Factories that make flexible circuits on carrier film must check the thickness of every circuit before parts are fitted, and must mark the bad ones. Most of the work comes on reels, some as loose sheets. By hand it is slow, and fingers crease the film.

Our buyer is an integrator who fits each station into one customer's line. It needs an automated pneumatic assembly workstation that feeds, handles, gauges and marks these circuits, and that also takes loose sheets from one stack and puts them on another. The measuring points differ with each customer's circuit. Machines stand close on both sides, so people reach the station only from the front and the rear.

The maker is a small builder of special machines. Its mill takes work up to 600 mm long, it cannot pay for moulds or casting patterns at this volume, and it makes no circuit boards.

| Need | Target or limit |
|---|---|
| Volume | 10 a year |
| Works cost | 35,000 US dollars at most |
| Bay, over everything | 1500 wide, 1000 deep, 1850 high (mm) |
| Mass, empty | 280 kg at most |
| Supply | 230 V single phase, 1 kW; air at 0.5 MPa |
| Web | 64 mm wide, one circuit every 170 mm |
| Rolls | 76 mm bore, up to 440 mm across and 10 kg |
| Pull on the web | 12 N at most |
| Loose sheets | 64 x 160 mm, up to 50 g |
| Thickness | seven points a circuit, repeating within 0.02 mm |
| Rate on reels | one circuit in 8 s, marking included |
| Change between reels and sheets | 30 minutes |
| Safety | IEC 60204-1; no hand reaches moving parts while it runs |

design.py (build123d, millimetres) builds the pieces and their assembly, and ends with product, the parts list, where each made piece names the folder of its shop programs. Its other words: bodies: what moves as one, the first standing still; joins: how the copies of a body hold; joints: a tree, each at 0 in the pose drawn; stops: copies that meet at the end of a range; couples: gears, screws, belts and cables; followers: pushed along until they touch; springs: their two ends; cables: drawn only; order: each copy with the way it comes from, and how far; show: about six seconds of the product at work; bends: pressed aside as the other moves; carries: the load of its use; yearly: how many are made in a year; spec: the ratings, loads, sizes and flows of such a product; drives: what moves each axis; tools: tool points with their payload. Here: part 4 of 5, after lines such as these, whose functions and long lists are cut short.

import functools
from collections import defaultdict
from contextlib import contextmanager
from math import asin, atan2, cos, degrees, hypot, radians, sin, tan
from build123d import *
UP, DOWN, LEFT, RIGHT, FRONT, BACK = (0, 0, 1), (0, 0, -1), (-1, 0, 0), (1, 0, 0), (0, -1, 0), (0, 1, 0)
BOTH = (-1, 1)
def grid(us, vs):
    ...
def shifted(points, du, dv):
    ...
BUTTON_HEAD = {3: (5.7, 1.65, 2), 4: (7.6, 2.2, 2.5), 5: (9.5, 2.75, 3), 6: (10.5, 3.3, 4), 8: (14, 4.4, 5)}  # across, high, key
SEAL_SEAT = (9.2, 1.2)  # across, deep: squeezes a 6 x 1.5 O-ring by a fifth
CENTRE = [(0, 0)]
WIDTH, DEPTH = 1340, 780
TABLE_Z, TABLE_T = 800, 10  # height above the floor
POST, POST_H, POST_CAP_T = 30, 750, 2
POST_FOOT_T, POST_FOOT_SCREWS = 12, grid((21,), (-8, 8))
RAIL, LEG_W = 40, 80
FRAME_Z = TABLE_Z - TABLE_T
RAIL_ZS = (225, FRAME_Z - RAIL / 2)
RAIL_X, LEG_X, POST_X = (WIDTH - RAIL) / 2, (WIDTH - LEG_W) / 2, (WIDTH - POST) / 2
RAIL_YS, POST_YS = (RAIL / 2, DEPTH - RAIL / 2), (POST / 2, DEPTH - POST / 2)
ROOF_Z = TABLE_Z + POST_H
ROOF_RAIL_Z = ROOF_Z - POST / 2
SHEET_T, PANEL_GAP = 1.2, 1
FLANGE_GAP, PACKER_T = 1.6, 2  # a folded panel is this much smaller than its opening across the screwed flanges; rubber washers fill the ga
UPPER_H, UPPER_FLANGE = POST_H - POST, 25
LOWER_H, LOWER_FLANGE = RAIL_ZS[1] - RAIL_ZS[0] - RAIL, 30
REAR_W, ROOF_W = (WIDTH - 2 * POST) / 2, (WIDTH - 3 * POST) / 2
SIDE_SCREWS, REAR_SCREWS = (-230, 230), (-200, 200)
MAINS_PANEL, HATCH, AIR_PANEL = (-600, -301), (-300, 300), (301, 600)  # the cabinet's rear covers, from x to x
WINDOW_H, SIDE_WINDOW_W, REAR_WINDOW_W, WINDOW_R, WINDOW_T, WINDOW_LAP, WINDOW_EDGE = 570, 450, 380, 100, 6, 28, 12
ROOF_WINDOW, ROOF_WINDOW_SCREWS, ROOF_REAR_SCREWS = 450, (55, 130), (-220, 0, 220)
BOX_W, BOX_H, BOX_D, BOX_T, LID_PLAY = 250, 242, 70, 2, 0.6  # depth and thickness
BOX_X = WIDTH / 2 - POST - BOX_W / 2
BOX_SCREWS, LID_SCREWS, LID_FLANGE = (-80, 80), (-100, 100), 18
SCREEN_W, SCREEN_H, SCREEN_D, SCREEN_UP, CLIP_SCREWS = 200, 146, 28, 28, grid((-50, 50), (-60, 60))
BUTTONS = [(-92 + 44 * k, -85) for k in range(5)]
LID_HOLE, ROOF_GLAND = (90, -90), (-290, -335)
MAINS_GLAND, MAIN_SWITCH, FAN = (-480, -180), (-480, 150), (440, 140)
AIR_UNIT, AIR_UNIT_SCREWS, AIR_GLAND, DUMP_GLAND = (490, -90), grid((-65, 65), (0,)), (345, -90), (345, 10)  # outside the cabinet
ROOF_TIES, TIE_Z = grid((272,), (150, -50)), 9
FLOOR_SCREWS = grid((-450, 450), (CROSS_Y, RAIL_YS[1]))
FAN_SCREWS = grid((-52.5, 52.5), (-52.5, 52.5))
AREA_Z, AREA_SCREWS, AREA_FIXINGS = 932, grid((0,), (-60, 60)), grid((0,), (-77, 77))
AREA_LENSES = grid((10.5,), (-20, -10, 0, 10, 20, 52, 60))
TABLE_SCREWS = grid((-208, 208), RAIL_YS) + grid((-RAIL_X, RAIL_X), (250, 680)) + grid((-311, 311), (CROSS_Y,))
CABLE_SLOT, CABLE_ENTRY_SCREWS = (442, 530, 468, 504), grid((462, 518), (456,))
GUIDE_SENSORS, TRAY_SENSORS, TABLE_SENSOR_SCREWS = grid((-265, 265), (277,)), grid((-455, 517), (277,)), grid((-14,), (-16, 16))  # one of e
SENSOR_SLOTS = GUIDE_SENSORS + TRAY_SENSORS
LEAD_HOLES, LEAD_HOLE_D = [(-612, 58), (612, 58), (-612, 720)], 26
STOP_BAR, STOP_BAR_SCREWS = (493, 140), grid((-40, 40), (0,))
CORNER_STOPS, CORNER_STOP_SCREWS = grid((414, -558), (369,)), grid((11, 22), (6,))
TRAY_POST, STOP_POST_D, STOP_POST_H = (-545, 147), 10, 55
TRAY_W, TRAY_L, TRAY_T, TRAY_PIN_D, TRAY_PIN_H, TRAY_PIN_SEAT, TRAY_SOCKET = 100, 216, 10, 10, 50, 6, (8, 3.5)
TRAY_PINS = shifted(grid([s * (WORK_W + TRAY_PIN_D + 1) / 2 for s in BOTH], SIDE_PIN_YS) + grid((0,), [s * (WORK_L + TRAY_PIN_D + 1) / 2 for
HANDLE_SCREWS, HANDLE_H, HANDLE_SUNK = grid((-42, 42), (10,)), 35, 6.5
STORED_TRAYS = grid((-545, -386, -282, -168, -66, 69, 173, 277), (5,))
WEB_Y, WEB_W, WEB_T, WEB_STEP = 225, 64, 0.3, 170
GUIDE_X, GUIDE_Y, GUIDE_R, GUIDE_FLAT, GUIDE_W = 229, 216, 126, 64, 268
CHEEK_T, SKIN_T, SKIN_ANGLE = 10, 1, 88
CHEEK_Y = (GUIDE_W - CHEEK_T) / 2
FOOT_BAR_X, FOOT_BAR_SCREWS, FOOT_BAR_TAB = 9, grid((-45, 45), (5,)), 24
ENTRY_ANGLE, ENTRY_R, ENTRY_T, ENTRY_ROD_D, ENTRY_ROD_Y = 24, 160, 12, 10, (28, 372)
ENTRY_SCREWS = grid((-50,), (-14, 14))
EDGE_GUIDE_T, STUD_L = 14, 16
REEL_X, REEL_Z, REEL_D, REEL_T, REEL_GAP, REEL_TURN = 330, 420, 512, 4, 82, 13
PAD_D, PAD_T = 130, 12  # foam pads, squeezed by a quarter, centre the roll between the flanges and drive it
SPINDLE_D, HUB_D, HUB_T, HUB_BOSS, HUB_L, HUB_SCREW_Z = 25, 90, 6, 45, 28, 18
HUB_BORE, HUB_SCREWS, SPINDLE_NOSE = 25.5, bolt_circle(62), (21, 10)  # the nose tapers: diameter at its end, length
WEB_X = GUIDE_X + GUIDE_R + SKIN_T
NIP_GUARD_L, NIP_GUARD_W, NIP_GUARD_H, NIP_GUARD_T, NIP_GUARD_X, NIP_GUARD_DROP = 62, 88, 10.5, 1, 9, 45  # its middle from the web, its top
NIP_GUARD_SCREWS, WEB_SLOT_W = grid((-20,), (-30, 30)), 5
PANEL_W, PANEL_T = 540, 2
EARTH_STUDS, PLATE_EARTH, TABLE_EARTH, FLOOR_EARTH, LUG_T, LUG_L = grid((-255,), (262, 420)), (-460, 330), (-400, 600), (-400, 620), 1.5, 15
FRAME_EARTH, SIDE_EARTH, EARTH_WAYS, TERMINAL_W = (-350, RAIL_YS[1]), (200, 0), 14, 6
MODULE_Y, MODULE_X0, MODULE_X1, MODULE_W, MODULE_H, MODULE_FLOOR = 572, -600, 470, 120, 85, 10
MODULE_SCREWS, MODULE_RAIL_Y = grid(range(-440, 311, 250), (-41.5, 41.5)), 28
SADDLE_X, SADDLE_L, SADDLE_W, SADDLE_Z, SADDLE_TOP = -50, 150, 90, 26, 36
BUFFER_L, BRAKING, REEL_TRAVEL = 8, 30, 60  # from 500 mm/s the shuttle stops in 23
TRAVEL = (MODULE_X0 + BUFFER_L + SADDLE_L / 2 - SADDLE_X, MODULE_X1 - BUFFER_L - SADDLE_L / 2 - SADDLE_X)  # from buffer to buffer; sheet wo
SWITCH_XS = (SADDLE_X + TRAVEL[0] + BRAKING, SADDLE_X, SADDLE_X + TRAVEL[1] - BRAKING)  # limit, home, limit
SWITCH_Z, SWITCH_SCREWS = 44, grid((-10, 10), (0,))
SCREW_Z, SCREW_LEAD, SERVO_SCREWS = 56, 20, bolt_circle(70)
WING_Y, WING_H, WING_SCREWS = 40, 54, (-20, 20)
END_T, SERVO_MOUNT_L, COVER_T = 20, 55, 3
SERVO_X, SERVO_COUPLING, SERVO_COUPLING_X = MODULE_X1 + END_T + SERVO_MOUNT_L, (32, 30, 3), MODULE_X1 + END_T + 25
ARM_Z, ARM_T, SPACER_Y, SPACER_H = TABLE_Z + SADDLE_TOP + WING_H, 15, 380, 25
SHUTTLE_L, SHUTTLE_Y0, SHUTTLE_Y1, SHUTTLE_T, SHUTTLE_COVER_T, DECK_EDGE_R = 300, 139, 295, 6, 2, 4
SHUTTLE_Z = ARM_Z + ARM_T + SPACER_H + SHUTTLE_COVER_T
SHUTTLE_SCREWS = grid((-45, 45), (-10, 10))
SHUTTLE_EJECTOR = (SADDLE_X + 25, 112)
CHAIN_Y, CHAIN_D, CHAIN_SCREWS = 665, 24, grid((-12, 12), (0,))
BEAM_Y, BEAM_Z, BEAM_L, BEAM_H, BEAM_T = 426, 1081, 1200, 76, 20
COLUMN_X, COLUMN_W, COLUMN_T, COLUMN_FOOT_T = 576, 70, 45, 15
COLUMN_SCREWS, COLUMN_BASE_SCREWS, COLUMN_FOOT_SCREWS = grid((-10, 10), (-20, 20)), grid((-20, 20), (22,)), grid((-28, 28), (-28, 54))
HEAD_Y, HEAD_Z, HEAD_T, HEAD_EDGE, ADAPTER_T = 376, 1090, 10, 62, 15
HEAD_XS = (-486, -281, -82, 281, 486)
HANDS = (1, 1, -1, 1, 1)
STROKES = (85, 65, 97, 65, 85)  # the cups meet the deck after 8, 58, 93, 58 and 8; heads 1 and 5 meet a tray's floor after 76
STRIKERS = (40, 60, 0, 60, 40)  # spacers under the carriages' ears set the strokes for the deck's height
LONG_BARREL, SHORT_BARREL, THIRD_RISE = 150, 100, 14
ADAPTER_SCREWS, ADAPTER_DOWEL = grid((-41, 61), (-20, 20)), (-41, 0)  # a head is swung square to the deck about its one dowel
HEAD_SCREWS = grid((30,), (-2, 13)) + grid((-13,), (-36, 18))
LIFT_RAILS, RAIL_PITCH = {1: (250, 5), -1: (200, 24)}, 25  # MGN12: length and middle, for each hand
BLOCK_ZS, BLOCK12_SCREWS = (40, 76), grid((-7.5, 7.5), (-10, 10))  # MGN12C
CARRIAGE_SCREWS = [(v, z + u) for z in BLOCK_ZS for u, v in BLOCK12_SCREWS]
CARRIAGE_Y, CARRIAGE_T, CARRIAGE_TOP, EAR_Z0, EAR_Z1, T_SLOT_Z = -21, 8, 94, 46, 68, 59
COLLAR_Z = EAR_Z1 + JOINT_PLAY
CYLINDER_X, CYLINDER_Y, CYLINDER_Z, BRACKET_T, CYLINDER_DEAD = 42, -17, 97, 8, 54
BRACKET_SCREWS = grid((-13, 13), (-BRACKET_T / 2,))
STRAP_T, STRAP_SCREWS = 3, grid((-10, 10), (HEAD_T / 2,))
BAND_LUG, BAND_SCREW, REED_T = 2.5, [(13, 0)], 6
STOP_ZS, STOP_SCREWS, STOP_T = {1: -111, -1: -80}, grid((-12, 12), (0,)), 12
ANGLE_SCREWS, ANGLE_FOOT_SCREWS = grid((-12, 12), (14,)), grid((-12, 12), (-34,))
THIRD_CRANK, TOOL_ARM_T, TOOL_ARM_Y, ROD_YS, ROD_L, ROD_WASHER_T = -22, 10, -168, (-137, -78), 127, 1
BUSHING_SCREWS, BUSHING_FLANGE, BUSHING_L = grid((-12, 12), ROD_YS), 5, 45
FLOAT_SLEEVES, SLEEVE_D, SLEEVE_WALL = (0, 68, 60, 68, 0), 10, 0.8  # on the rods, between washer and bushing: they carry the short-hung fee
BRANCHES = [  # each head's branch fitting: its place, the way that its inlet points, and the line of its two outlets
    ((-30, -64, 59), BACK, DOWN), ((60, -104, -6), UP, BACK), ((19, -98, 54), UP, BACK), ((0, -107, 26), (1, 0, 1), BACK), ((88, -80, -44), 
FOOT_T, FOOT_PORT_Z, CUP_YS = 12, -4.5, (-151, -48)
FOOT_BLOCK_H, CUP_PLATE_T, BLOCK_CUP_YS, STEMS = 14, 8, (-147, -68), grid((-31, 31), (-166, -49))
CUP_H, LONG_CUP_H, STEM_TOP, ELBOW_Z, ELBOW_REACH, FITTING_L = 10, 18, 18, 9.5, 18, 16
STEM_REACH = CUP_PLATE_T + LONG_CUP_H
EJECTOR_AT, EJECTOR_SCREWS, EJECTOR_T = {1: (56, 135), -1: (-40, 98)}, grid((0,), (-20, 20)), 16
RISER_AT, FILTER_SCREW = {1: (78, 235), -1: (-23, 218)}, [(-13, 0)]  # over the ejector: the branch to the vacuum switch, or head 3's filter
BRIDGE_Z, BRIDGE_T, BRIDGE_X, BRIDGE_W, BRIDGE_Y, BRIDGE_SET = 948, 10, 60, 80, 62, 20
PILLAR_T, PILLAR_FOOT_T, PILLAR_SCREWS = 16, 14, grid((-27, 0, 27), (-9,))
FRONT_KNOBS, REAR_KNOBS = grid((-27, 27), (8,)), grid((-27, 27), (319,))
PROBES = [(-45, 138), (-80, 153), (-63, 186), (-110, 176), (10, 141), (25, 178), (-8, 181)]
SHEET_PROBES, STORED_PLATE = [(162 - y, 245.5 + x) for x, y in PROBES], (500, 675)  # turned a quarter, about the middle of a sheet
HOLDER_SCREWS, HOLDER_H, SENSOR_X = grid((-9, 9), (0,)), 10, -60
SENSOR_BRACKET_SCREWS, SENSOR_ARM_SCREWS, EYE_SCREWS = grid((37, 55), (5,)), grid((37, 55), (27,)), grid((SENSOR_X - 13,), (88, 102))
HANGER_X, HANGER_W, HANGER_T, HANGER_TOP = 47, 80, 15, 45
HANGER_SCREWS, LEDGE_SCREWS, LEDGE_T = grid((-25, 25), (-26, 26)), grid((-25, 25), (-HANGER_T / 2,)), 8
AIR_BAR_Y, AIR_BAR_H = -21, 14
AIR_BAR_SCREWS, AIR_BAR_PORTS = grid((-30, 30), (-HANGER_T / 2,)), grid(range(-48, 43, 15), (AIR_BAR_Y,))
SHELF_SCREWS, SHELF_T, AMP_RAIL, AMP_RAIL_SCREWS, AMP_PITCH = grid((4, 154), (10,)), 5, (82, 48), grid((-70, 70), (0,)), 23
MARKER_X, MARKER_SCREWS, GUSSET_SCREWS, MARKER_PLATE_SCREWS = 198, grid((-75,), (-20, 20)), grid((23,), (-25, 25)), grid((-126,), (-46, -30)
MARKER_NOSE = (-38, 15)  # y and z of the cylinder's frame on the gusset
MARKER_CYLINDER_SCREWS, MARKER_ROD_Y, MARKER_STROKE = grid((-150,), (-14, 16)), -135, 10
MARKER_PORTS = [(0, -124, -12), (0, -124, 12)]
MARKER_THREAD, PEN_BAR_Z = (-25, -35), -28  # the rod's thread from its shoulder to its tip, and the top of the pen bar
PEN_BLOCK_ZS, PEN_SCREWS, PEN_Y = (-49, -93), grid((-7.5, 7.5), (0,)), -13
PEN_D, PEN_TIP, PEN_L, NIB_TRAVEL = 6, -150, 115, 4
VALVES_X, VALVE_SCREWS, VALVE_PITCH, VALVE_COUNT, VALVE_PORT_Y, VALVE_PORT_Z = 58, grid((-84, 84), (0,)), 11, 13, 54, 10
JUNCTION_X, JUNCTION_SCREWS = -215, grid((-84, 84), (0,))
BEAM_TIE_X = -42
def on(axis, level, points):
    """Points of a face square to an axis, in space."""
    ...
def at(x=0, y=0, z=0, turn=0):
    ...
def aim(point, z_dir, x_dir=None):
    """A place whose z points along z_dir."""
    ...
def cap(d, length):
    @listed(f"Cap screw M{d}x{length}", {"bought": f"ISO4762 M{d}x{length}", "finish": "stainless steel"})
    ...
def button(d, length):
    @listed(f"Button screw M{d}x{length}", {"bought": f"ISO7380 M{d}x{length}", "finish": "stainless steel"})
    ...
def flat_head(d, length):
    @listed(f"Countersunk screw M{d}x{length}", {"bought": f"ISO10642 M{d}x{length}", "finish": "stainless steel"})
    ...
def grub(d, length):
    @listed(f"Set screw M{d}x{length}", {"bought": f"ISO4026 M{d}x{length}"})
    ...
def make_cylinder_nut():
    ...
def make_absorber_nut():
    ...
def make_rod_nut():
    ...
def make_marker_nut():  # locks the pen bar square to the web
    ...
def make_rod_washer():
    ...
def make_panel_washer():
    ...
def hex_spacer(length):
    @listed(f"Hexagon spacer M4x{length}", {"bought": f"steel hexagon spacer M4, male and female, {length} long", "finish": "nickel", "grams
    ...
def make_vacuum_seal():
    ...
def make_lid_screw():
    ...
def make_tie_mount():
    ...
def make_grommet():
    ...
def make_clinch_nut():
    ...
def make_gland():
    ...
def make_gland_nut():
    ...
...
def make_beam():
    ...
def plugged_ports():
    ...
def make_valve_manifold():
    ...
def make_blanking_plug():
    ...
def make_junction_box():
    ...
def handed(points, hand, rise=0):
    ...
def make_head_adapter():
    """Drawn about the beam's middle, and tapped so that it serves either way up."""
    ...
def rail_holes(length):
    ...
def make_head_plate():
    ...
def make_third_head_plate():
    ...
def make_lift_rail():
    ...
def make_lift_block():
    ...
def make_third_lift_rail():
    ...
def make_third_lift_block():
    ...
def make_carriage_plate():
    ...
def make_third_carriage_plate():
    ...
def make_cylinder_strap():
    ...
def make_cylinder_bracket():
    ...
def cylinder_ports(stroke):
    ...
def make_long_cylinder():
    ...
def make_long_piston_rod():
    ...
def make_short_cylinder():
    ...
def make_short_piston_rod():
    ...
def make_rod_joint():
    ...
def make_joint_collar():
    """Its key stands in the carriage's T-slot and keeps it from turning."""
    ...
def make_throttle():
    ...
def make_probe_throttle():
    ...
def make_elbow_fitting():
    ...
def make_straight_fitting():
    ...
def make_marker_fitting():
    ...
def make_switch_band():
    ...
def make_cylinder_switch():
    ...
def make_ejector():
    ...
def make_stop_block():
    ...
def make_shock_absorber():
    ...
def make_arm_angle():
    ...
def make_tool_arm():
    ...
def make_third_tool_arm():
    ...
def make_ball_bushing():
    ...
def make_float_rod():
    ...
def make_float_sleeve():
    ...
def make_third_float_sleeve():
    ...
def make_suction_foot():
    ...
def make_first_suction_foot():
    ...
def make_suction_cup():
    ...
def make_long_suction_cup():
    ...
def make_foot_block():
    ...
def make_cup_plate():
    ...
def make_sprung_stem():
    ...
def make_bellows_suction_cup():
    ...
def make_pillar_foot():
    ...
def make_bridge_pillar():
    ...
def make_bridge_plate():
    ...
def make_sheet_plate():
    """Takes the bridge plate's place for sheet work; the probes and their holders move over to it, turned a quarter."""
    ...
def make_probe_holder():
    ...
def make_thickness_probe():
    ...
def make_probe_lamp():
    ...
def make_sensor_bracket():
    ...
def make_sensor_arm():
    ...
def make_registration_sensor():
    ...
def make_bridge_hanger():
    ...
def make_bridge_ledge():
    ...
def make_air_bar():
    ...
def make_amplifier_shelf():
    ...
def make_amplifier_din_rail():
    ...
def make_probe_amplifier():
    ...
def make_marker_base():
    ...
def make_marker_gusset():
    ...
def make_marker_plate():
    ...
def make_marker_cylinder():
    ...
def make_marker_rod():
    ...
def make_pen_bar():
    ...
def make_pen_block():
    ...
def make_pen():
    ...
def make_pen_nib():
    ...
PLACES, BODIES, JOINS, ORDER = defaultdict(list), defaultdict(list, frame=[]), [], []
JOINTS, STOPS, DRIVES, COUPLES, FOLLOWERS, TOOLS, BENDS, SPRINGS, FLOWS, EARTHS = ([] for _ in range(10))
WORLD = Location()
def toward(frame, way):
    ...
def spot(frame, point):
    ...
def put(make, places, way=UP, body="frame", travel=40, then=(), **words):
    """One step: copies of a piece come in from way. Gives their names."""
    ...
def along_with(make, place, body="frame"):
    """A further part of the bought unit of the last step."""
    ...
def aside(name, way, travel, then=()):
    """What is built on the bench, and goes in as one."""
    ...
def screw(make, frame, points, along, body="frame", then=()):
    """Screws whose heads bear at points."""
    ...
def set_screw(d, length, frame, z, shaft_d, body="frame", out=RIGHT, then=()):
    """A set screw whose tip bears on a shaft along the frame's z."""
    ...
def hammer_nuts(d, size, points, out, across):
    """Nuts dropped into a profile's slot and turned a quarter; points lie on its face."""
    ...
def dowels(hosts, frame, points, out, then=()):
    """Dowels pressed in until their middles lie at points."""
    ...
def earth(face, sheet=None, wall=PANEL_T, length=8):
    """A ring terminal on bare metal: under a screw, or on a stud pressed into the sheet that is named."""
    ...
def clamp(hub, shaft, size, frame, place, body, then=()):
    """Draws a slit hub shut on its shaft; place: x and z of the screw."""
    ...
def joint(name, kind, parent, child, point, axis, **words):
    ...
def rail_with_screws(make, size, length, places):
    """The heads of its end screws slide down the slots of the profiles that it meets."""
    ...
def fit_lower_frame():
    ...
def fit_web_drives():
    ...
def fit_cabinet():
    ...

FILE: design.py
def fit_table():
    for x, y in TABLE_SCREWS:
        hammer_nuts(6, RAIL, [(x, y, FRAME_Z)], UP, RIGHT if abs(x) == RAIL_X else BACK)
    fronts, rears = (grid((-POST_X, POST_X), (y,)) for y in POST_YS)
    with aside("table", UP, 100):
        put(make_table, at(z=TABLE_Z))
        for x, y in fronts:
            foot = at(x, y, TABLE_Z, 180 * (x > 0))
            put(make_post_foot, foot)
            screw(cap(4, 16), foot, on("z", POST_FOOT_T - 4.5, POST_FOOT_SCREWS), DOWN)
        for make, corners, length in ((make_front_post, fronts, 40), (make_post, rears, 25)):
            put(make, [at(x, y, TABLE_Z) for x, y in corners])
            screw(flat_head(8, length), WORLD, on("z", FRAME_Z, corners), UP)
        put(make_cable_entry, at(z=FRAME_Z), DOWN)
        screw(flat_head(6, 20), WORLD, on("z", TABLE_Z, CABLE_ENTRY_SCREWS), DOWN)
        for centre in SENSOR_SLOTS:
            put(make_guide_sensor if centre in GUIDE_SENSORS else make_table_sensor, at(*centre, FRAME_Z), DOWN)
            screw(flat_head(3, 16), at(*centre), on("z", TABLE_Z, TABLE_SENSOR_SCREWS), DOWN)
        hangers = shifted(NIP_GUARD_SCREWS, WEB_X + NIP_GUARD_X, WEB_Y)
        screw(hex_spacer(NIP_GUARD_DROP), WORLD, on("z", FRAME_Z, hangers), UP)
        put(make_nip_guard, aim((WEB_X + NIP_GUARD_X, WEB_Y, FRAME_Z - NIP_GUARD_DROP), DOWN), DOWN)
        screw(button(4, 8), WORLD, on("z", FRAME_Z - NIP_GUARD_DROP - NIP_GUARD_T, hangers), UP)
        put(make_grommet, at(*LEAD_HOLES[2], FRAME_Z), travel=20)
        earth(aim((*TABLE_EARTH, FRAME_Z), DOWN))
        put(make_stop_post, at(*TRAY_POST, TABLE_Z))
        screw(cap(5, 20), WORLD, on("z", FRAME_Z, [TRAY_POST]), UP)
    screw(flat_head(6, 20), WORLD, on("z", TABLE_Z, TABLE_SCREWS), DOWN)
    for make, centre, holes in [(make_stop_bar, STOP_BAR, STOP_BAR_SCREWS)] + [(make_corner_stop, c, CORNER_STOP_SCREWS) for c in CORNER_STOPS]:
        put(make, at(*centre, TABLE_Z))
        screw(cap(4, 12), at(*centre, TABLE_Z), on("z", 5, holes), DOWN)


def fit_traverse():
    base, axis = at(0, MODULE_Y, TABLE_Z), aim((0, MODULE_Y, TABLE_Z + SCREW_Z), RIGHT)
    clamps = clamp_screws(*SERVO_COUPLING[:2], SERVO_COUPLING_X)
    with aside("traverse", UP, 150):
        put(make_module_base, base)
        along_with(make_module_cover, base * at(z=MODULE_H))
        saddle, spindle = along_with(make_saddle, base * at(SADDLE_X), "shuttle"), along_with(make_ball_screw, axis, "ball screw")
        hub = along_with(make_servo_coupling, axis * at(z=SERVO_COUPLING_X), "ball screw")
        for x, limit in zip((MODULE_X0, MODULE_X1 - BUFFER_L), TRAVEL):
            STOPS.append({"joint": "traverse", "at": limit, "between": saddle + along_with(make_buffer, base * at(x))})
        clamp(hub, spindle, SERVO_COUPLING[2], axis, clamps[0], "ball screw", [(0, 0, 30)])
        servo = put(make_servo_motor, axis * at(z=SERVO_X), RIGHT) + along_with(make_servo_shaft, axis * at(z=SERVO_X), "ball screw")
        screw(cap(5, 16), axis, on("z", SERVO_X + 7, SERVO_SCREWS), DOWN)
        clamp(hub, servo, SERVO_COUPLING[2], axis, clamps[1], "ball screw", [(0, 0, 30)])
        for x in SWITCH_XS:
            switch = base * aim((x, MODULE_W / 2, SWITCH_Z), BACK)
            put(make_limit_switch, switch, BACK)
            screw(cap(3, 12), switch, on("z", 7, SWITCH_SCREWS), DOWN)
    screw(cap(5, 16), base, on("z", MODULE_FLOOR - 3, MODULE_SCREWS), DOWN, then=[(0, 0, MODULE_H)])  # through the slots beside the cover
    anchor = at(SADDLE_X, CHAIN_Y + 40, TABLE_Z, 180)
    put(make_chain_bracket, anchor)
    screw(cap(4, 12), anchor, on("z", 4, CHAIN_SCREWS), DOWN)
    joint("traverse", "slide", "frame", "shuttle", spot(base, (SADDLE_X, 0, SADDLE_Z)), RIGHT, range=list(TRAVEL))
    joint("ball screw", "hinge", "frame", "ball screw", spot(axis, (0, 0, MODULE_X1 + END_T / 2)), RIGHT)
    COUPLES.append({"follows": "ball screw", "drive": "traverse", "ratio": -360 / SCREW_LEAD, "between": spindle + saddle, "unit": True})
    DRIVES.append({"joint": "traverse", "by": servo, "rated": 360, "peak": 360, "speed": 500, "brake": False})  # held there by the driver's torque limit


def fit_entry_guide(guide):
    entry = guide * entry_frame()
    outer = (GUIDE_W + ENTRY_T) / 2
    for s in BOTH:
        put(make_entry_arm, entry * at(y=s * outer), (0, -s, 0))
        screw(button(4, 20), entry, on("y", s * (outer + ENTRY_T / 2), ENTRY_SCREWS), (0, -s, 0))
    edges = [GUIDE_Y - WEB_Y + s * (WEB_W + EDGE_GUIDE_T + 1) / 2 for s in BOTH]
    put(make_edge_guide, [entry * at(y=y) for y in edges], toward(entry, RIGHT))
    collar = entry * aim((0, 108, 0), BACK, UP)
    put(make_entry_collar, collar, toward(entry, RIGHT))
    put(make_entry_rod, entry * aim((0, GUIDE_Y - ENTRY_ROD_Y[0], 0), FRONT), FRONT, travel=360)
    top = ENTRY_ROD_D / 2
    set_screw(5, 6, collar, 5, ENTRY_ROD_D)
    screw(make_clamp_lever, entry * at(y=outer, turn=-90), [(0, 0, top + STUD_L)], DOWN)
    screw(grub(6, 8), entry, [(0, -outer, top + 8)], DOWN)
    screw(make_knob, entry, [(0, y, top + STUD_L) for y in edges], DOWN)


def fit_guides():
    for name, side, make in (("entry", -1, make_entry_cheek), ("exit", 1, make_exit_cheek)):
        guide = at(side * GUIDE_X, GUIDE_Y, TABLE_Z, 90 - 90 * side)
        bars = [guide * at(FOOT_BAR_X, s * GUIDE_W / 2, 0, 90 + 90 * s) for s in BOTH]
        with aside(f"{name} guide", UP, 100):
            put(make, [guide * at(y=s * CHEEK_Y) for s in BOTH])
            put(make_guide_skin, guide, travel=140)
            for s in BOTH:
                for point, way in skin_screws(GUIDE_R + SKIN_T, s * CHEEK_Y):
                    screw(button(3, 6), guide, [point], way)
            for bar in bars:
                put(make_foot_bar, bar, toward(bar, FRONT))
                screw(cap(4, 16), bar, on("y", CHEEK_T, FOOT_BAR_SCREWS), FRONT)
            if side < 0:
                fit_entry_guide(guide)
        for bar in bars:
            screw(button(5, 20), bar, [(0, -FOOT_BAR_TAB, 10)], DOWN)


def fit_shuttle():
    arm, body = at(0, SPACER_Y, ARM_Z), "shuttle"
    with aside("shuttle", UP, 100):
        table = put(make_vacuum_table, at(0, SPACER_Y, SHUTTLE_Z), body=body)
        JOINS.append([*put(make_vacuum_table_cover, at(0, SPACER_Y, SHUTTLE_Z - SHUTTLE_COVER_T), DOWN, body), *table, "glue"])
        put(make_vacuum_seal, arm * at(z=ARM_T + SPACER_H - SEAL_SEAT[1] / 2), DOWN, body)
        put(make_shuttle_spacer, arm * at(z=ARM_T), DOWN, body)
        put(make_elbow_fitting, arm * aim((0, 20, ARM_T + 10), BACK, DOWN), BACK, body)
        put(make_shuttle_arm, arm, DOWN, body)
        screw(cap(4, 40), arm, on("z", 7.5, SHUTTLE_SCREWS), UP, body)
        ejector, anchor = arm * at(*SHUTTLE_EJECTOR, ARM_T, 180), at(SADDLE_X, CHAIN_Y - 40, ARM_Z + ARM_T)
        put(make_ejector, ejector, body=body)
        screw(cap(3, 20), ejector, on("z", EJECTOR_T, EJECTOR_SCREWS), DOWN, body)
    screw(cap(5, 20), at(SADDLE_X, MODULE_Y), on("z", ARM_Z + ARM_T - 7, grid(WING_SCREWS, (-WING_Y, WING_Y))), DOWN, body)
    put(make_chain_bracket, anchor, body=body)
    screw(cap(4, 12), anchor, on("z", 4, CHAIN_SCREWS), DOWN, body)
    BENDS.extend([["Web-1", "Vacuum table-1"], ["Web-1", "Vacuum table cover-1"]])  # within REEL_TRAVEL the deck's round end lifts the web by up to 8
    TOOLS.append({"on": table[0], "at": [15, WEB_Y, SHUTTLE_Z + SHUTTLE_T], "payload_kg": 0.5})


def fit_reels():
    for name, side, roll, turn in (("unwind reel", -1, make_supply_roll, REEL_TURN), ("rewind reel", 1, make_rewound_roll, -REEL_TURN)):
        reel = aim((side * REEL_X, WEB_Y, REEL_Z), FRONT) * at(turn=turn)
        face = REEL_GAP / 2 + REEL_T
        hubs = [reel * aim((0, 0, s * face), (0, 0, s), FRONT) for s in BOTH]
        collar = hubs[0] * at(z=HUB_L)
        put(make_reel_collar, collar, FRONT, name, 330)
        set_screw(8, 8, collar, 8, SPINDLE_D, name)
        with aside(name, FRONT, 320):
            core = put(make_reel_core, reel * at(z=-REEL_GAP / 2), body=name)
            JOINS.append([*put(roll, reel * at(z=-WEB_W / 2), FRONT, name, 90), *core, "linked"])
            for hub, z, way in zip(hubs, (-face, REEL_GAP / 2), (BACK, FRONT)):
                put(make_roll_pad, hub * at(z=-REEL_T - PAD_T), way, name)
                put(make_reel_flange, reel * at(z=z), way, name)
                put(make_reel_hub, hub, way, name)
                screw(button(4, 16), hub, on("z", HUB_T - 2.5, HUB_SCREWS), DOWN, name)
        screw(make_clamp_lever, hubs[1], [(SPINDLE_D / 2 + STUD_L, 0, HUB_SCREW_Z)], LEFT, name)
    put(make_web, at(y=WEB_Y), in_place="threaded")
    JOINS.extend([["Web-1", f"Guide skin-{k}", "rests"] for k in (1, 2)])


def fit_beam():
    for name, s in zip(("left", "right"), BOTH):
        foot = at(s * COLUMN_X, BEAM_Y, TABLE_Z)
        with aside(f"{name} column", UP, 100):
            put(make_column, at(s * COLUMN_X, BEAM_Y, BEAM_Z))
            put(make_column_foot, foot, DOWN)
            screw(cap(8, 20), foot, on("z", 9, COLUMN_BASE_SCREWS), UP)
        screw(cap(6, 16), foot, on("z", COLUMN_FOOT_T - 8, COLUMN_FOOT_SCREWS), DOWN)
    put(make_beam, at(0, BEAM_Y, BEAM_Z), travel=100)
    dowels(["Beam-1"], at(0, BEAM_Y, BEAM_Z), on("y", 0, beam_dowels()), FRONT)
    for s in BOTH:
        screw(cap(8, 20), at(s * COLUMN_X, BEAM_Y, BEAM_Z), on("y", 12, COLUMN_SCREWS), BACK)
    JOINS.append([*put(make_tie_mount, at(BEAM_TIE_X, BEAM_Y + BEAM_T / 2, BEAM_Z + BEAM_H / 2)), "Beam-1", "glue"])
    for make, x, holes in ((make_valve_manifold, VALVES_X, VALVE_SCREWS), (make_junction_box, JUNCTION_X, JUNCTION_SCREWS)):
        put(make, at(x, BEAM_Y + BEAM_T, BEAM_Z), BACK)
        screw(cap(4, 12), at(x, BEAM_Y + BEAM_T, BEAM_Z), on("y", 5, holes), FRONT)
    ports = [at(VALVES_X, BEAM_Y + BEAM_T, BEAM_Z) * aim(point, BACK) for point in on("y", VALVE_PORT_Y, plugged_ports())]
    JOINS.extend([plug, "Valve manifold-1", "press"] for plug in put(make_blanking_plug, ports, BACK))  # pushed home, and gripped by the port's collet

class Head:
    """The frames and sizes of one lift head."""

    def __init__(self, k):
        self.k, self.hand, self.stroke = k, HANDS[k], STROKES[k]
        self.third, self.wide = self.hand < 0, k in (1, 3)
        self.rise, self.barrel = (THIRD_RISE, SHORT_BARREL) if self.third else (0, LONG_BARREL)
        self.carriage, self.foot = f"carriage {k + 1}", f"foot {k + 1}"
        self.base = at(HEAD_XS[k], HEAD_Y, HEAD_Z)
        self.adapter = at(HEAD_XS[k], HEAD_Y, BEAM_Z) * Rot(0, 180 * self.third, 0)
        self.raised = self.base * at(z=self.rise)
        self.rod = self.raised * at(self.hand * CYLINDER_X, CYLINDER_Y)
        self.cylinder = self.rod * at(z=CYLINDER_Z)
        self.top = self.cylinder * at(z=self.barrel + CYLINDER_DEAD)
        self.arm = self.base * at(THIRD_CRANK * self.third)
        self.float = ROD_L - BUSHING_L - FLOAT_SLEEVES[k]
        self.bushing_top = BUSHING_L - BUSHING_FLANGE - TOOL_ARM_T if self.third else BUSHING_FLANGE
        self.sole = self.arm * at(z=self.bushing_top - BUSHING_L - self.float)
        self.throttles = [self.cylinder * aim((0, -9.5, z), FRONT) for z in cylinder_ports(self.barrel)]
        self.switches = [self.cylinder * at(z=self.barrel + 26 - z) for z in (self.stroke, 0)]
        self.ejector = self.raised * aim((EJECTOR_AT[self.hand][0], HEAD_T + EJECTOR_T, EJECTOR_AT[self.hand][1]), FRONT)
        self.riser = self.raised * at(RISER_AT[self.hand][0], HEAD_T + EJECTOR_T / 2, RISER_AT[self.hand][1])
        side = 1 if k else -1
        self.elbows = [self.sole * aim((13 * side, y, FOOT_PORT_Z), (side, 0, 0), (0, side, 0)) * at(turn=90 * s * self.third) for s, y in zip(BOTH, CUP_YS)]
        self.fittings = [self.sole * aim((11, y, -FOOT_BLOCK_H / 2), RIGHT) for y in BLOCK_CUP_YS]
        self.branch = self.arm * aim(*BRANCHES[k])


def fit_head(h):
    n, third = h.k + 1, h.third
    put(make_head_adapter, h.adapter, FRONT)
    screw(cap(6, 20), h.adapter, on("y", BEAM_Y - HEAD_Y - ADAPTER_T + 6.5, ADAPTER_SCREWS), BACK)
    with aside(f"head {n}", FRONT, 30):
        put(make_third_head_plate if third else make_head_plate, h.base)
        length, middle = LIFT_RAILS[h.hand]
        rail = h.raised * aim((0, 0, middle), FRONT, UP)
        put(make_third_lift_rail if third else make_lift_rail, rail, FRONT)
        screw(cap(3, 8), rail, on("z", 3.5, grid(rail_holes(length), (0,))), DOWN)
        put(make_third_lift_block if third else make_lift_block, [h.raised * aim((0, 0, z), FRONT, UP) for z in BLOCK_ZS], UP, h.carriage, 310)
        bracket = h.raised * at(h.hand * CYLINDER_X, 0, CYLINDER_Z)
        with aside(f"cylinder {n}", FRONT, 40):
            drive = put(make_short_cylinder if third else make_long_cylinder, h.cylinder) + along_with(make_short_piston_rod if third else make_long_piston_rod, h.cylinder, h.carriage)
            put(make_cylinder_bracket, bracket, DOWN, travel=50)
            put(make_cylinder_nut, h.cylinder * at(z=-BRACKET_T - 6), DOWN)
            for make, z in ((make_rod_nut, COLLAR_Z + 7), (make_joint_collar, COLLAR_Z), (make_rod_joint, T_SLOT_Z)):
                put(make, h.rod * at(z=z), DOWN, h.carriage)
            put(make_throttle, h.throttles, FRONT)
            JOINS.extend([band, drive[0], "clamp"] for band in put(make_switch_band, h.switches, in_place="wound"))
            put(make_cylinder_switch, h.switches, RIGHT)
            for switch in h.switches:
                screw(button(3, 12), switch, on("y", -BAND_LUG - REED_T, BAND_SCREW), BACK)
        screw(cap(4, 12), bracket, on("y", HEAD_T - 5, BRACKET_SCREWS), FRONT)
        strap = h.top * at(y=-CYLINDER_Y)
        put(make_cylinder_strap, strap)
        screw(button(3, 8), strap, on("z", STRAP_T, STRAP_SCREWS), DOWN)
        put(make_cylinder_nut, h.top * at(z=STRAP_T))
        put(make_ejector, h.ejector, BACK)
        screw(cap(3, 25), h.ejector, on("z", 0, EJECTOR_SCREWS), UP)
        stop = h.raised * at(h.hand * CYLINDER_X, 0, STOP_ZS[h.hand])
        put(make_stop_block, stop, FRONT)
        screw(cap(4, 30), stop, on("y", -21.5, STOP_SCREWS), BACK)
        reach = STRIKERS[h.k] and STRIKERS[h.k] + BUTTON_HEAD[4][1]
        absorber = put(make_shock_absorber, h.rod * at(z=EAR_Z0 - reach - h.stroke))
        put(make_absorber_nut, stop * at(0, CYLINDER_Y, STOP_T / 2), travel=45)
    screw(cap(4, 16), h.base, on("y", 4.5, handed(HEAD_SCREWS, h.hand)), BACK)
    with aside(f"carriage plate {n}", FRONT, 40):
        striker = put(make_third_carriage_plate if third else make_carriage_plate, h.base, body=h.carriage)
        if reach:
            put(hex_spacer(STRIKERS[h.k]), h.rod * aim((0, 0, EAR_Z0), DOWN), DOWN, h.carriage, 70)
            striker = screw(button(4, 8), h.rod, on("z", EAR_Z0 - STRIKERS[h.k], CENTRE), UP, h.carriage)
    screw(cap(3, 8), h.raised, on("y", CARRIAGE_Y + 3, CARRIAGE_SCREWS), BACK, h.carriage)
    rods = grid((0,), ROD_YS)
    with aside(f"tool {n}", FRONT, 30):
        put(make_third_tool_arm if third else make_tool_arm, h.base, body=h.carriage)
        put(make_arm_angle, h.base, body=h.carriage)
        screw(button(4, 12), h.base, on("z", 5, ANGLE_FOOT_SCREWS), DOWN, h.carriage)
        face, out = -TOOL_ARM_T * third, (0, 0, h.hand)
        bushings = put(make_ball_bushing, [h.arm * aim(point, out) for point in on("z", face, rods)], out, h.carriage, 50)
        screw(cap(3, 8), h.arm, on("z", face + 2 * h.hand, BUSHING_SCREWS), -Vector(out), h.carriage)
        put(make_float_rod, [h.sole * at(y=y) for y in ROD_YS], UP, h.foot, 150)
        if h.wide:
            foot = put(make_foot_block, h.sole, DOWN, h.foot)
            cups = h.sole * at(z=-FOOT_BLOCK_H)
            put(make_vacuum_seal, [cups * at(0, y, SEAL_SEAT[1] / 2) for y in BLOCK_CUP_YS], DOWN, h.foot)
            put(make_cup_plate, cups, DOWN, h.foot)
            screw(cap(4, 30), cups, on("z", -CUP_PLATE_T, rods), UP, h.foot)
            for x, y in STEMS:
                put(make_sprung_stem, cups * at(x, y), DOWN, h.foot)
                along_with(make_bellows_suction_cup, cups * at(x, y), h.foot)
            put(make_rod_nut, [cups * at(x, y) for x, y in STEMS], UP, h.foot, 25)
            cup, tip = put(make_long_suction_cup, [cups * at(0, y, -CUP_PLATE_T) for y in BLOCK_CUP_YS], DOWN, h.foot), spot(cups, (0, BLOCK_CUP_YS[0], -STEM_REACH))
            put(make_straight_fitting, h.fittings, RIGHT, h.foot)
        else:
            foot = put(make_suction_foot if h.k else make_first_suction_foot, h.sole, DOWN, h.foot)
            screw(cap(4, 16), h.sole, on("z", 5 - FOOT_T, rods), UP, h.foot)
            cup, tip = put(make_suction_cup, [h.sole * at(0, y, -FOOT_T) for y in CUP_YS], DOWN, h.foot), spot(h.sole, (0, CUP_YS[0], -FOOT_T - CUP_H))
            put(make_elbow_fitting, h.elbows, toward(h.elbows[0], UP), h.foot)
        sleeves = []
        if FLOAT_SLEEVES[h.k]:
            sleeves = put(make_third_float_sleeve if third else make_float_sleeve, [h.arm * at(0, y, h.bushing_top) for y in ROD_YS], UP, h.foot, 90)
        washers = put(make_rod_washer, [h.sole * at(0, y, ROD_L) for y in ROD_YS], UP, h.foot)
        screw(button(4, 8), h.sole, on("z", ROD_L + ROD_WASHER_T, rods), DOWN, h.foot)
    screw(button(4, 12), h.base, on("y", CARRIAGE_Y - 5, ANGLE_SCREWS), BACK, h.carriage)
    joint(f"lift {n}", "slide", "frame", h.carriage, spot(h.raised, (0, -8, sum(BLOCK_ZS) / 2)), DOWN, range=[0, h.stroke])
    joint(f"float {n}", "slide", h.carriage, h.foot, spot(h.arm, (0, ROD_YS[0], 0)), UP, range=[0, h.float], holds_by="load")
    STOPS.extend([
        {"joint": f"lift {n}", "at": 0, "between": drive}, {"joint": f"lift {n}", "at": h.stroke, "between": striker + absorber},
        {"joint": f"float {n}", "at": 0, "between": [(sleeves or washers)[0], bushings[0]]}, {"joint": f"float {n}", "at": h.float, "between": [*foot, bushings[0]]}])
    DRIVES.append({"joint": f"lift {n}", "by": drive, "rated": 86, "peak": 100, "speed": 300, "brake": False})
    TOOLS.append({"on": cup[0], "at": tip, "payload_kg": 0.05})
    FOLLOWERS.append({"joint": f"float {n}", "between": [cup[0], "Vacuum table-1"], "toward": -1})
    port, nipple = (spot(h.fittings[0], (0, 0, FITTING_L - 2)), (0, BLOCK_CUP_YS[0], -FOOT_BLOCK_H - CUP_PLATE_T - 4)) if h.wide else (spot(h.elbows[0], (0, ELBOW_REACH - 2, ELBOW_Z)), (0, CUP_YS[0], -FOOT_T - 4))
    FLOWS.append({"of": "air", "bar": 0.85, "in": spot(h.sole, nipple), "out": port, "bore": 1.5})


MARKER_AT, BRIDGE_AT, AIR_BAR_AT = at(MARKER_X, BEAM_Y, BEAM_Z) * at(0, *MARKER_NOSE), at(BRIDGE_X, BRIDGE_Y, BRIDGE_Z), at(HANGER_X, BEAM_Y, BEAM_Z + HANGER_TOP)
SHELF_AT = at(0, BEAM_Y, BEAM_Z + BEAM_H / 2)
AMPLIFIERS = [SHELF_AT * at(AMP_RAIL[0] + AMP_PITCH * (k - 3), AMP_RAIL[1], SHELF_T) for k in range(len(PROBES))]
AIR_BAR_THROTTLES = [AIR_BAR_AT * at(x, y, AIR_BAR_H, 160) for x, y in AIR_BAR_PORTS]
MARKER_THROTTLES = [MARKER_AT * aim(port, BACK) * at(turn=turn) for port, turn in zip(MARKER_PORTS, (150, 180))]


def fit_marker():
    base, m = at(MARKER_X, BEAM_Y, BEAM_Z), MARKER_AT
    bar = m * at(y=MARKER_ROD_Y)
    tip = bar * at(0, PEN_Y, PEN_TIP)
    with aside("marker", FRONT, 30):
        put(make_marker_base, base)
        put(make_marker_gusset, base, FRONT)
        screw(cap(4, 12), base, on("y", -5, GUSSET_SCREWS), FRONT)
        put(make_marker_plate, m, LEFT)
        screw(button(4, 8), m, on("x", 16, MARKER_PLATE_SCREWS), RIGHT)
        with aside("marker cylinder", LEFT, 40):
            drive = put(make_marker_cylinder, m) + along_with(make_marker_rod, bar, "marker")
            put(make_marker_fitting, MARKER_THROTTLES, BACK)
            put(make_marker_nut, bar * at(z=PEN_BAR_Z), DOWN, "marker")
            put(make_pen_bar, bar, DOWN, "marker")
            for level, z in zip(("upper", "lower"), PEN_BLOCK_ZS):
                with aside(f"{level} pen block", FRONT, 20):
                    put(make_pen_block, bar * at(z=z), body="marker")
                    screw(grub(4, 5), bar * at(z=z), on("y", PEN_Y + PEN_D / 2 + 5, CENTRE), FRONT, "marker")
                screw(cap(3, 20), bar * at(z=z), on("y", -17.5, PEN_SCREWS), BACK, "marker")
            pen = put(make_pen, tip, DOWN, "marker", 80) + along_with(make_pen_nib, tip, "pen nib")
        screw(cap(3, 20), m, on("x", -2, MARKER_CYLINDER_SCREWS), RIGHT)
    screw(cap(6, 16), base, on("y", -3.5, MARKER_SCREWS), BACK)
    joint("marker", "slide", "frame", "marker", spot(bar, (0, 0, -10)), DOWN, range=[0, MARKER_STROKE])
    joint("pen nib", "slide", "marker", "pen nib", spot(tip, (0, 0, 14)), UP, range=[0, NIB_TRAVEL], holds_by="load")
    STOPS.extend({"joint": "marker", "at": z, "between": drive} for z in (0, MARKER_STROKE))
    STOPS.extend({"joint": "pen nib", "at": z, "between": pen} for z in (0, NIB_TRAVEL))
    FOLLOWERS.append({"joint": "pen nib", "between": [pen[1], "Vacuum table-1"], "toward": -1})
    DRIVES.append({"joint": "marker", "by": drive, "rated": 26, "peak": 39, "speed": 100, "brake": False})


def fit_bridge():
    b, hanger, body = BRIDGE_AT, at(HANGER_X, BEAM_Y, BEAM_Z), "bridge"
    pillar = at(BRIDGE_X, BRIDGE_Y, TABLE_Z)
    with aside("pillar", UP, 30):
        put(make_bridge_pillar, pillar)
        put(make_pillar_foot, pillar, DOWN)
        screw(cap(5, 16), pillar, on("z", 6, FRONT_KNOBS), UP)
    screw(cap(5, 16), pillar, on("z", PILLAR_FOOT_T - 6, PILLAR_SCREWS), DOWN)
    with aside("hanger", FRONT, 30):
        put(make_bridge_hanger, hanger)
        put(make_bridge_ledge, at(HANGER_X, BEAM_Y, BRIDGE_Z), DOWN)
        screw(cap(4, 12), at(HANGER_X, BEAM_Y, BRIDGE_Z), on("z", 4.5 - LEDGE_T, LEDGE_SCREWS), UP)
        put(make_air_bar, AIR_BAR_AT)
        screw(cap(4, 16), AIR_BAR_AT, on("z", AIR_BAR_H - 5, AIR_BAR_SCREWS), DOWN)
        put(make_probe_throttle, AIR_BAR_THROTTLES)
    screw(cap(6, 20), hanger, on("y", 7 - HANGER_T, HANGER_SCREWS), BACK)
    with aside("bridge", UP, 30):
        plate = put(make_bridge_plate, b, body=body)
        for x, y in sorted(PROBES, key=lambda c: c[1]):
            holder = b * at(x, y, BRIDGE_T)
            put(make_probe_holder, holder, UP, body, 5)
            screw(cap(3, 16), holder, on("z", HOLDER_H, HOLDER_SCREWS), DOWN, body)
            put(make_thickness_probe, holder, UP, body)
            along_with(make_probe_lamp, holder, body)
            set_screw(4, 5, holder, HOLDER_H / 2, 8, body, BACK)
        put(make_sensor_bracket, b, LEFT, body)
        screw(cap(4, 16), b, on("x", SENSOR_X - 8, SENSOR_BRACKET_SCREWS), RIGHT, body)
        put(make_sensor_arm, b, LEFT, body)
        screw(button(4, 16), b, on("x", SENSOR_X, SENSOR_ARM_SCREWS), LEFT, body)
        put(make_registration_sensor, b, UP, body)
        screw(cap(3, 16), b, on("z", 48, EYE_SCREWS), DOWN, body)
    knobs = screw(make_knob, b, on("z", BRIDGE_T, FRONT_KNOBS), DOWN)
    screw(make_knob, b, on("z", BRIDGE_T, REAR_KNOBS), DOWN, then=[(0, 0, 110), (0, -400, 0)])
    joint("bridge setting", "slide", "frame", body, spot(b, (0, 8, 0)), FRONT, range=[0, BRIDGE_SET], holds_by=[knobs[0], *plate])
    STOPS.extend({"joint": "bridge setting", "at": y, "between": [knobs[0], *plate]} for y in (0, BRIDGE_SET))
    put(make_amplifier_shelf, SHELF_AT)
    screw(button(5, 12), SHELF_AT, on("z", SHELF_T, SHELF_SCREWS), DOWN)
    rail = put(make_amplifier_din_rail, SHELF_AT * at(*AMP_RAIL, SHELF_T))
    screw(button(4, 6), SHELF_AT * at(*AMP_RAIL, SHELF_T), on("z", 1, AMP_RAIL_SCREWS), DOWN)
    JOINS.extend([amplifier, *rail, "clamp"] for amplifier in put(make_probe_amplifier, AMPLIFIERS, RIGHT, travel=200))


BOX_Z = TABLE_Z + UPPER_H - BOX_H / 2
BOX_AT, LID_AT = aim((BOX_X, 0, BOX_Z), FRONT), aim((BOX_X - LID_PLAY / 2, BOX_D, BOX_Z - LID_PLAY / 2), FRONT)
ROOFS = [aim((s * (ROOF_W + POST + FLANGE_GAP) / 2, (DEPTH + PANEL_GAP) / 2, ROOF_Z), DOWN) for s in BOTH]
SERVICE_AT = aim((0, DEPTH + PANEL_T, sum(RAIL_ZS) / 2), FRONT)
AIR_UNIT_AT = at(*spot(SERVICE_AT, (*AIR_UNIT, 0)))


def fit_gland(panel, centre, wall=SHEET_T):
    screw(make_gland, panel, on("z", 0, [centre]), UP)
    put(make_gland_nut, panel * at(*centre, wall), toward(panel, UP))


def fit_roof_frame():
    with aside("roof frame", UP, 60):
        rail_with_screws(make_roof_long_rail, POST, WIDTH - 2 * POST, [aim((0, y, ROOF_RAIL_Z), RIGHT, UP) for y in POST_YS])
        with aside("roof middle rail", RIGHT, WIDTH / 2 + POST):
            rail_with_screws(make_roof_cross_rail, POST, DEPTH - 2 * POST, [aim((0, DEPTH / 2, ROOF_RAIL_Z), BACK)])
    with aside("roof side rails", UP, 60):
        rail_with_screws(make_roof_cross_rail, POST, DEPTH - 2 * POST, [aim((s * POST_X, DEPTH / 2, ROOF_RAIL_Z), BACK) for s in BOTH])
    for y, post_name in zip(POST_YS, ("Front post", "Post")):
        JOINS.extend([lid, f"{post_name}-{k}", "press"] for k, lid in enumerate(put(make_post_cap, [at(s * POST_X, y, ROOF_Z) for s in BOTH]), 1))
    tower = at(-POST_X, POST_YS[0], ROOF_Z + POST_CAP_T)
    put(make_tower_base, tower)
    for k, make in enumerate((make_green_tier, make_amber_tier, make_red_tier)):
        along_with(make, tower * at(z=TOWER_BASE + k * TIER_H))
    for s in BOTH:  # the area sensor watches only the foot of the open front: it is no full guard
        face, inward = aim((s * (WIDTH / 2 - POST), POST_YS[0], AREA_Z), (-s, 0, 0)), (-s, 0, 0)
        hammer_nuts(5, POST, [spot(face, point) for point in on("z", 0, AREA_FIXINGS)], inward, BACK)
        put(make_area_sensor_plate, face, inward)
        screw(button(5, 12), face, on("z", 4, AREA_FIXINGS), DOWN)
        put(make_area_sensor, face * at(z=4), inward)
        along_with(make_area_sensor_window, face * at(z=4))
        for centre in AREA_LENSES * (s < 0):
            along_with(make_area_sensor_lens, face * at(*centre, 4))
        screw(button(4, 16), face, on("z", 16, AREA_SCREWS), DOWN)


def fit_operator_box():
    above, beside = [(BOX_X + x, POST_YS[0]) for x in BOX_SCREWS], [(POST_YS[0], BOX_Z + z) for z in BOX_SCREWS]
    hammer_nuts(5, POST, on("z", TABLE_Z + UPPER_H, above), DOWN, BACK)
    hammer_nuts(5, POST, on("x", WIDTH / 2 - POST, beside), LEFT, BACK)
    put(make_operator_box, aim((BOX_X, 0, BOX_Z), BACK, LEFT), FRONT, travel=90)
    screw(button(5, 8), WORLD, on("z", TABLE_Z + UPPER_H - BOX_T, above), UP, then=[(0, 100, 0), (0, 0, 100)])
    screw(button(5, 8), WORLD, on("x", WIDTH / 2 - POST - BOX_T, beside), RIGHT)
    screen = BOX_AT * at(y=SCREEN_UP)
    panel = put(make_touch_panel, screen, FRONT)
    JOINS.append([*along_with(make_touch_glass, screen), *panel, "glue"])
    put(make_screen_clip, [screen * at(x, y, 0, 180 * (y < 0)) for x, y in CLIP_SCREWS], BACK, travel=80)
    screw(button(4, 8), screen, on("z", -SCREEN_D - 2, CLIP_SCREWS), UP)
    controls = [(make_selector_switch, None), (make_emergency_stop, make_mushroom), (make_start_button, make_start_lens), (make_stop_button, make_stop_lens), (make_reset_button, make_reset_lens)]
    for centre, (make, front) in zip(BUTTONS, controls):
        put(make, BOX_AT * at(*centre), FRONT, travel=60)
        if front:
            along_with(front, BOX_AT * at(*centre))
    put(make_lock_ring, [BOX_AT * at(*centre, -BOX_T - 6) for centre in BUTTONS], BACK, travel=80)
    with aside("box lid", BACK, 40):
        put(make_operator_box_lid, LID_AT)
        fit_gland(LID_AT, LID_HOLE)
    screw(make_lid_screw, BOX_AT, on("y", -BOX_H / 2, grid(LID_SCREWS, (10 - BOX_D,))), BACK, then=[(0, -150, 0)])
    screw(make_lid_screw, BOX_AT, on("x", -BOX_W / 2, grid(LID_SCREWS, (10 - BOX_D,))), RIGHT)


def pack(points, out, way):
    """Slips a rubber washer into the gap over each flange screw; points lie on the profile's face."""
    seats = [Vector(point) + Vector(out) * (FLANGE_GAP - PACKER_T) / 2 for point in points]
    put(make_panel_washer, [aim(seat, out) for seat in seats], way)


def fit_panels():
    middle, top = TABLE_Z + (UPPER_H - FLANGE_GAP) / 2, TABLE_Z + UPPER_H
    for name, s in zip(("left", "right"), BOTH):
        sides = [(s * POST_X, DEPTH / 2 + y) for y in SIDE_SCREWS]
        rears = [(s * REAR_W / 2 + x, POST_YS[1]) for x in REAR_SCREWS]
        for kind, make, pane, w, place, points, out in (
                ("side", make_side_panel, make_side_window, SIDE_WINDOW_W, aim((s * WIDTH / 2, DEPTH / 2, middle), (-s, 0, 0)), sides, (s, 0, 0)),
                ("rear", make_rear_panel, make_rear_window, REAR_WINDOW_W, aim((s * REAR_W / 2, DEPTH, middle), FRONT), rears, BACK)):
            inward = [Vector(out) * -40, (0, 0, 100)]
            hammer_nuts(5, POST, on("z", top, points), DOWN, out)
            with aside(f"{name} {kind} panel", out, 60):
                put(make, place)
                put(pane, place * at(z=SHEET_T), toward(place, UP))
                screw(button(3, 8), place, on("z", 0, window_screws(w)), UP)
            screw(button(5, 8), WORLD, on("z", TABLE_Z + SHEET_T, points), DOWN, then=[(0, 0, 680), *inward])
            pack(on("z", top, points), DOWN, out)
            screw(button(5, 10), WORLD, on("z", top - FLANGE_GAP - SHEET_T, points), UP, then=inward)
        lows, floor = [(s * RAIL_X, DEPTH / 2 + y) for y in SIDE_SCREWS], RAIL_ZS[0] + RAIL / 2
        hammer_nuts(5, RAIL, on("z", floor, lows), UP, RIGHT)
        hammer_nuts(5, RAIL, on("z", floor + LOWER_H, lows), DOWN, RIGHT)
        place = aim((s * WIDTH / 2, DEPTH / 2, floor + (LOWER_H - FLANGE_GAP) / 2), (-s, 0, 0))
        with aside(f"{name} lower panel", (s, 0, 0), 60):
            earth(place * at(*SIDE_EARTH, SHEET_T), put(make_lower_side_panel, place), SHEET_T)
        screw(button(5, 10), WORLD, on("z", floor + SHEET_T, lows), DOWN)
        pack(on("z", floor + LOWER_H, lows), DOWN, (s, 0, 0))
        screw(button(5, 12), WORLD, on("z", floor + LOWER_H - FLANGE_GAP - SHEET_T, lows), UP)
    hammer_nuts(4, RAIL, on("z", floor, [FRAME_EARTH]), UP, BACK)
    earth(at(*FRAME_EARTH, floor, -90), length=12)
    half, deep = (ROOF_W - FLANGE_GAP) / 2, (DEPTH - 2 * POST - PANEL_GAP) / 2
    points, rears = grid(SIDE_SCREWS, (POST / 2,)), grid(ROOF_REAR_SCREWS, (POST / 2,))
    for name, s, make, roof in zip(("left", "right"), BOTH, (make_left_roof_panel, make_right_roof_panel), ROOFS):
        inner = [spot(roof, point) for point in on("x", -s * (half + FLANGE_GAP), points)]
        hammer_nuts(5, POST, inner, (s, 0, 0), UP)
        hammer_nuts(5, POST, [spot(roof, point) for point in on("x", s * half, points)], (-s, 0, 0), UP)
        hammer_nuts(5, POST, [spot(roof, point) for point in on("y", -deep, rears)], FRONT, UP)
        with aside(f"{name} roof", UP, 60):
            panel = put(make, roof)
            put(make_roof_window, roof * at(z=SHEET_T), DOWN)
            screw(button(3, 8), roof, on("z", 0, window_screws(ROOF_WINDOW, ROOF_WINDOW)), UP)
            if s > 0:
                JOINS.extend([tie, *panel, "glue"] for tie in put(make_tie_mount, [roof * at(*c, SHEET_T) for c in ROOF_TIES], DOWN))
        screw(button(5, 8), roof, on("x", s * (half - SHEET_T), points), (s, 0, 0), then=[(0, 0, -60), (-s * ROOF_W, 0, 0), (0, -DEPTH, 0)])
        screw(button(5, 8), roof, on("y", SHEET_T - deep, rears), FRONT, then=[(0, 0, -45), (-s * half, 0, 0), (0, -DEPTH, 0)])
        pack(inner, (s, 0, 0), UP)
        screw(button(5, 10), roof, on("x", s * (SHEET_T - half), points), (-s, 0, 0), then=[(0, 0, -60), (0, -DEPTH, 0)])
    fit_gland(ROOFS[0], ROOF_GLAND)
    underside = RAIL_ZS[0] - RAIL / 2
    hammer_nuts(5, RAIL, on("z", underside, FLOOR_SCREWS), DOWN, BACK)
    with aside("cabinet floor", DOWN, 40, [(0, -50, 0), (WIDTH, 0, 0)]):
        earth(at(*FLOOR_EARTH, underside), put(make_cabinet_floor, at(z=underside)))
    screw(button(5, 10), WORLD, on("z", underside - PANEL_T, FLOOR_SCREWS), UP)
    for make, span in ((make_mains_panel, MAINS_PANEL), (make_air_panel, AIR_PANEL), (make_service_panel, HATCH)):
        hammer_nuts(5, RAIL, [spot(SERVICE_AT, point) for point in on("z", PANEL_T, cover_screws(span))], BACK, UP)
        with aside(make.title.lower(), BACK, 80):
            cover = put(make, SERVICE_AT)
            earth(SERVICE_AT * at(*cover_earth(span), PANEL_T, 90), cover)
            if span == MAINS_PANEL:
                fit_gland(SERVICE_AT, MAINS_GLAND, PANEL_T)
                put(make_main_switch, SERVICE_AT * aim((*MAIN_SWITCH, 0), DOWN), BACK, travel=60)
                put(make_lock_ring, SERVICE_AT * at(*MAIN_SWITCH, PANEL_T), FRONT, travel=60)
            if span == AIR_PANEL:
                JOINS.extend([insert, *cover, "press"] for insert in put(make_clinch_nut, [SERVICE_AT * at(*c, PANEL_T) for c in shifted(AIR_UNIT_SCREWS, *AIR_UNIT)], FRONT))
                for centre in (AIR_GLAND, DUMP_GLAND):
                    fit_gland(SERVICE_AT, centre, PANEL_T)
                put(make_air_unit, AIR_UNIT_AT, BACK)
                screw(button(4, 12), AIR_UNIT_AT, on("y", 4, AIR_UNIT_SCREWS), FRONT)
                put(make_fan, SERVICE_AT * at(*FAN, PANEL_T), FRONT)
                screw(button(4, 12), SERVICE_AT * at(*FAN), on("z", 0, FAN_SCREWS), UP)
        screw(button(5, 10), SERVICE_AT, on("z", 0, cover_screws(span)), UP)

def store_trays():
    for k, centre in enumerate(STORED_TRAYS, 1):
        tray = at(*centre, ROOF_Z)
        with aside(f"tray {k}", UP, 40):
            plate = put(make_tray_plate, tray)
            JOINS.extend([pin, *plate, "press"] for pin in put(make_tray_pin, [tray * at(*c, TRAY_T) for c in TRAY_PINS]))
            put(make_tray_handle, tray * at(0, HANDLE_SCREWS[0][1], TRAY_T))
            screw(button(4, 12), tray, on("z", HANDLE_SUNK, HANDLE_SCREWS), UP)
        JOINS.append([*plate, "Left roof panel-1" if centre[0] < 0 else "Right roof panel-1", "rests"])
    JOINS.append([*put(make_sheet_plate, at(*STORED_PLATE, ROOF_Z, 90)), "Right roof panel-1", "rests"])


HEADS = [Head(k) for k in range(len(HEAD_XS))]
fit_lower_frame()
fit_web_drives()
fit_cabinet()
fit_table()
fit_traverse()
fit_guides()
fit_shuttle()
fit_reels()
fit_beam()
for head in HEADS:
    fit_head(head)
fit_marker()
fit_bridge()


# ---------------------------------------------------------------- tubes and cables
# Supply rails
#   230 V AC 10 A: mains gland, main switch, circuit breaker; then the power supply and, through both contactors in series, the servo driver (its torque limit keeps it from its peak of 8.5 A).
#   24 V DC logic, fused 5 A (2.8 A drawn): 20 A power supply, terminal rows; then safety relay, controller, modules, touch panel, amplifiers, sensors, ioniser, tower and fan.
#   24 V DC drives, fused 10 A (9 A at peak): the same supply, drive terminals, the third pole of both contactors; then the index driver and both reel drivers.
#   Earth: the mains lead's core has its own stud on the electrical plate, and a second stud feeds the earth terminals. From these, one lead to a terminal, go the power supply,
#   the servo driver (and through its motor lead the servo), the frame, table and drive plate, and the cabinet's floor, two side panels and three rear covers.
#   Air 0.5 MPa: air unit with its lock-out and dump valves on the outside of the rear cover, air gland, valve manifold. Valves 1 to 5 lifts, 6 to 10 their ejectors, 11 probes, 12 marker, 13 shuttle.
#   Valves 6 to 11 and 13 feed one tube each. Their second ports are plugged, and the pressure there opens the pilot check valve that vents the tube.
#   To blow off, an ejector stays fed: one output shuts its nozzle valve and opens its release valve.
# Loads and inputs
#   Servo motor and encoder: servo driver, two leads up through the table's slot. Index motor and encoder: index driver, one lead.
#   Reel motors and Hall encoders: reel drivers, one lead each. No axis has a brake.
#   Input module, 26 of 32: from the junction box's multicore ten cylinder switches, six vacuum switches, marker switch and registration sensor; three limit switches; four table sensors;
#   the air unit's pressure switch, whose lead ends on the field terminals and also carries the dump valve's cores.
#   Output module, 22 of 32: 13 valves, three tower tiers, and six release valves by a second multicore to the junction box.
#   Analogue module: the two dancer sensors in, the two reel drivers' speeds out.
#   Controller: touch panel, buttons and their lamps by the operator box's multicore; pulses, enable and alarm of the four drivers; the probes' amplifiers, chained by jumpers, on one bus and supply lead.
#   Guide sensors: either one, or a broken lead, also lowers the servo driver's torque limit from 360 N to 50 N by a wire of its own.
#   Emergency stop (two channels, in that multicore) and area sensor: safety relay. It drops both contactors, the servo's safe torque off and the dump valve, and resets only if both mirror contacts have closed.
CABLES = []
EARTH_LEAD, SPIRAL_WRAP = "#8db82a plastic", "#5f86bd plastic"
BLUE_TUBE, BLACK_TUBE, WHITE_TUBE, GREY_LEAD, BLACK_LEAD = "#1463c8 plastic", "black plastic", "#ecebe0 plastic", "#a9aaa0 plastic", "black rubber"


def via(frame, point, way=None, body="frame"):
    return (body, spot(frame, point), way and toward(frame, way))


def run(d, finish, *stations):
    """A tube or cable through stations: a point on the frame, a point and a direction, or what via() gives."""
    stations = [s if isinstance(s[0], str) else ("frame", *s) if len(s) == 2 else ("frame", s, None) for s in stations]
    points = [Vector(*s[1]) for s in stations]
    legs = [(b - a).normalized() for a, b in zip(points, points[1:])]
    ways = [Vector(*s[2]) if s[2] else a + b for s, a, b in zip(stations, legs[:1] + legs, legs + legs[-1:])]
    CABLES.append({"d": d, "finish": finish, "through": [[s[0], list(s[1]), [round(v, 3) for v in way.normalized()]] for s, way in zip(stations, ways)]})
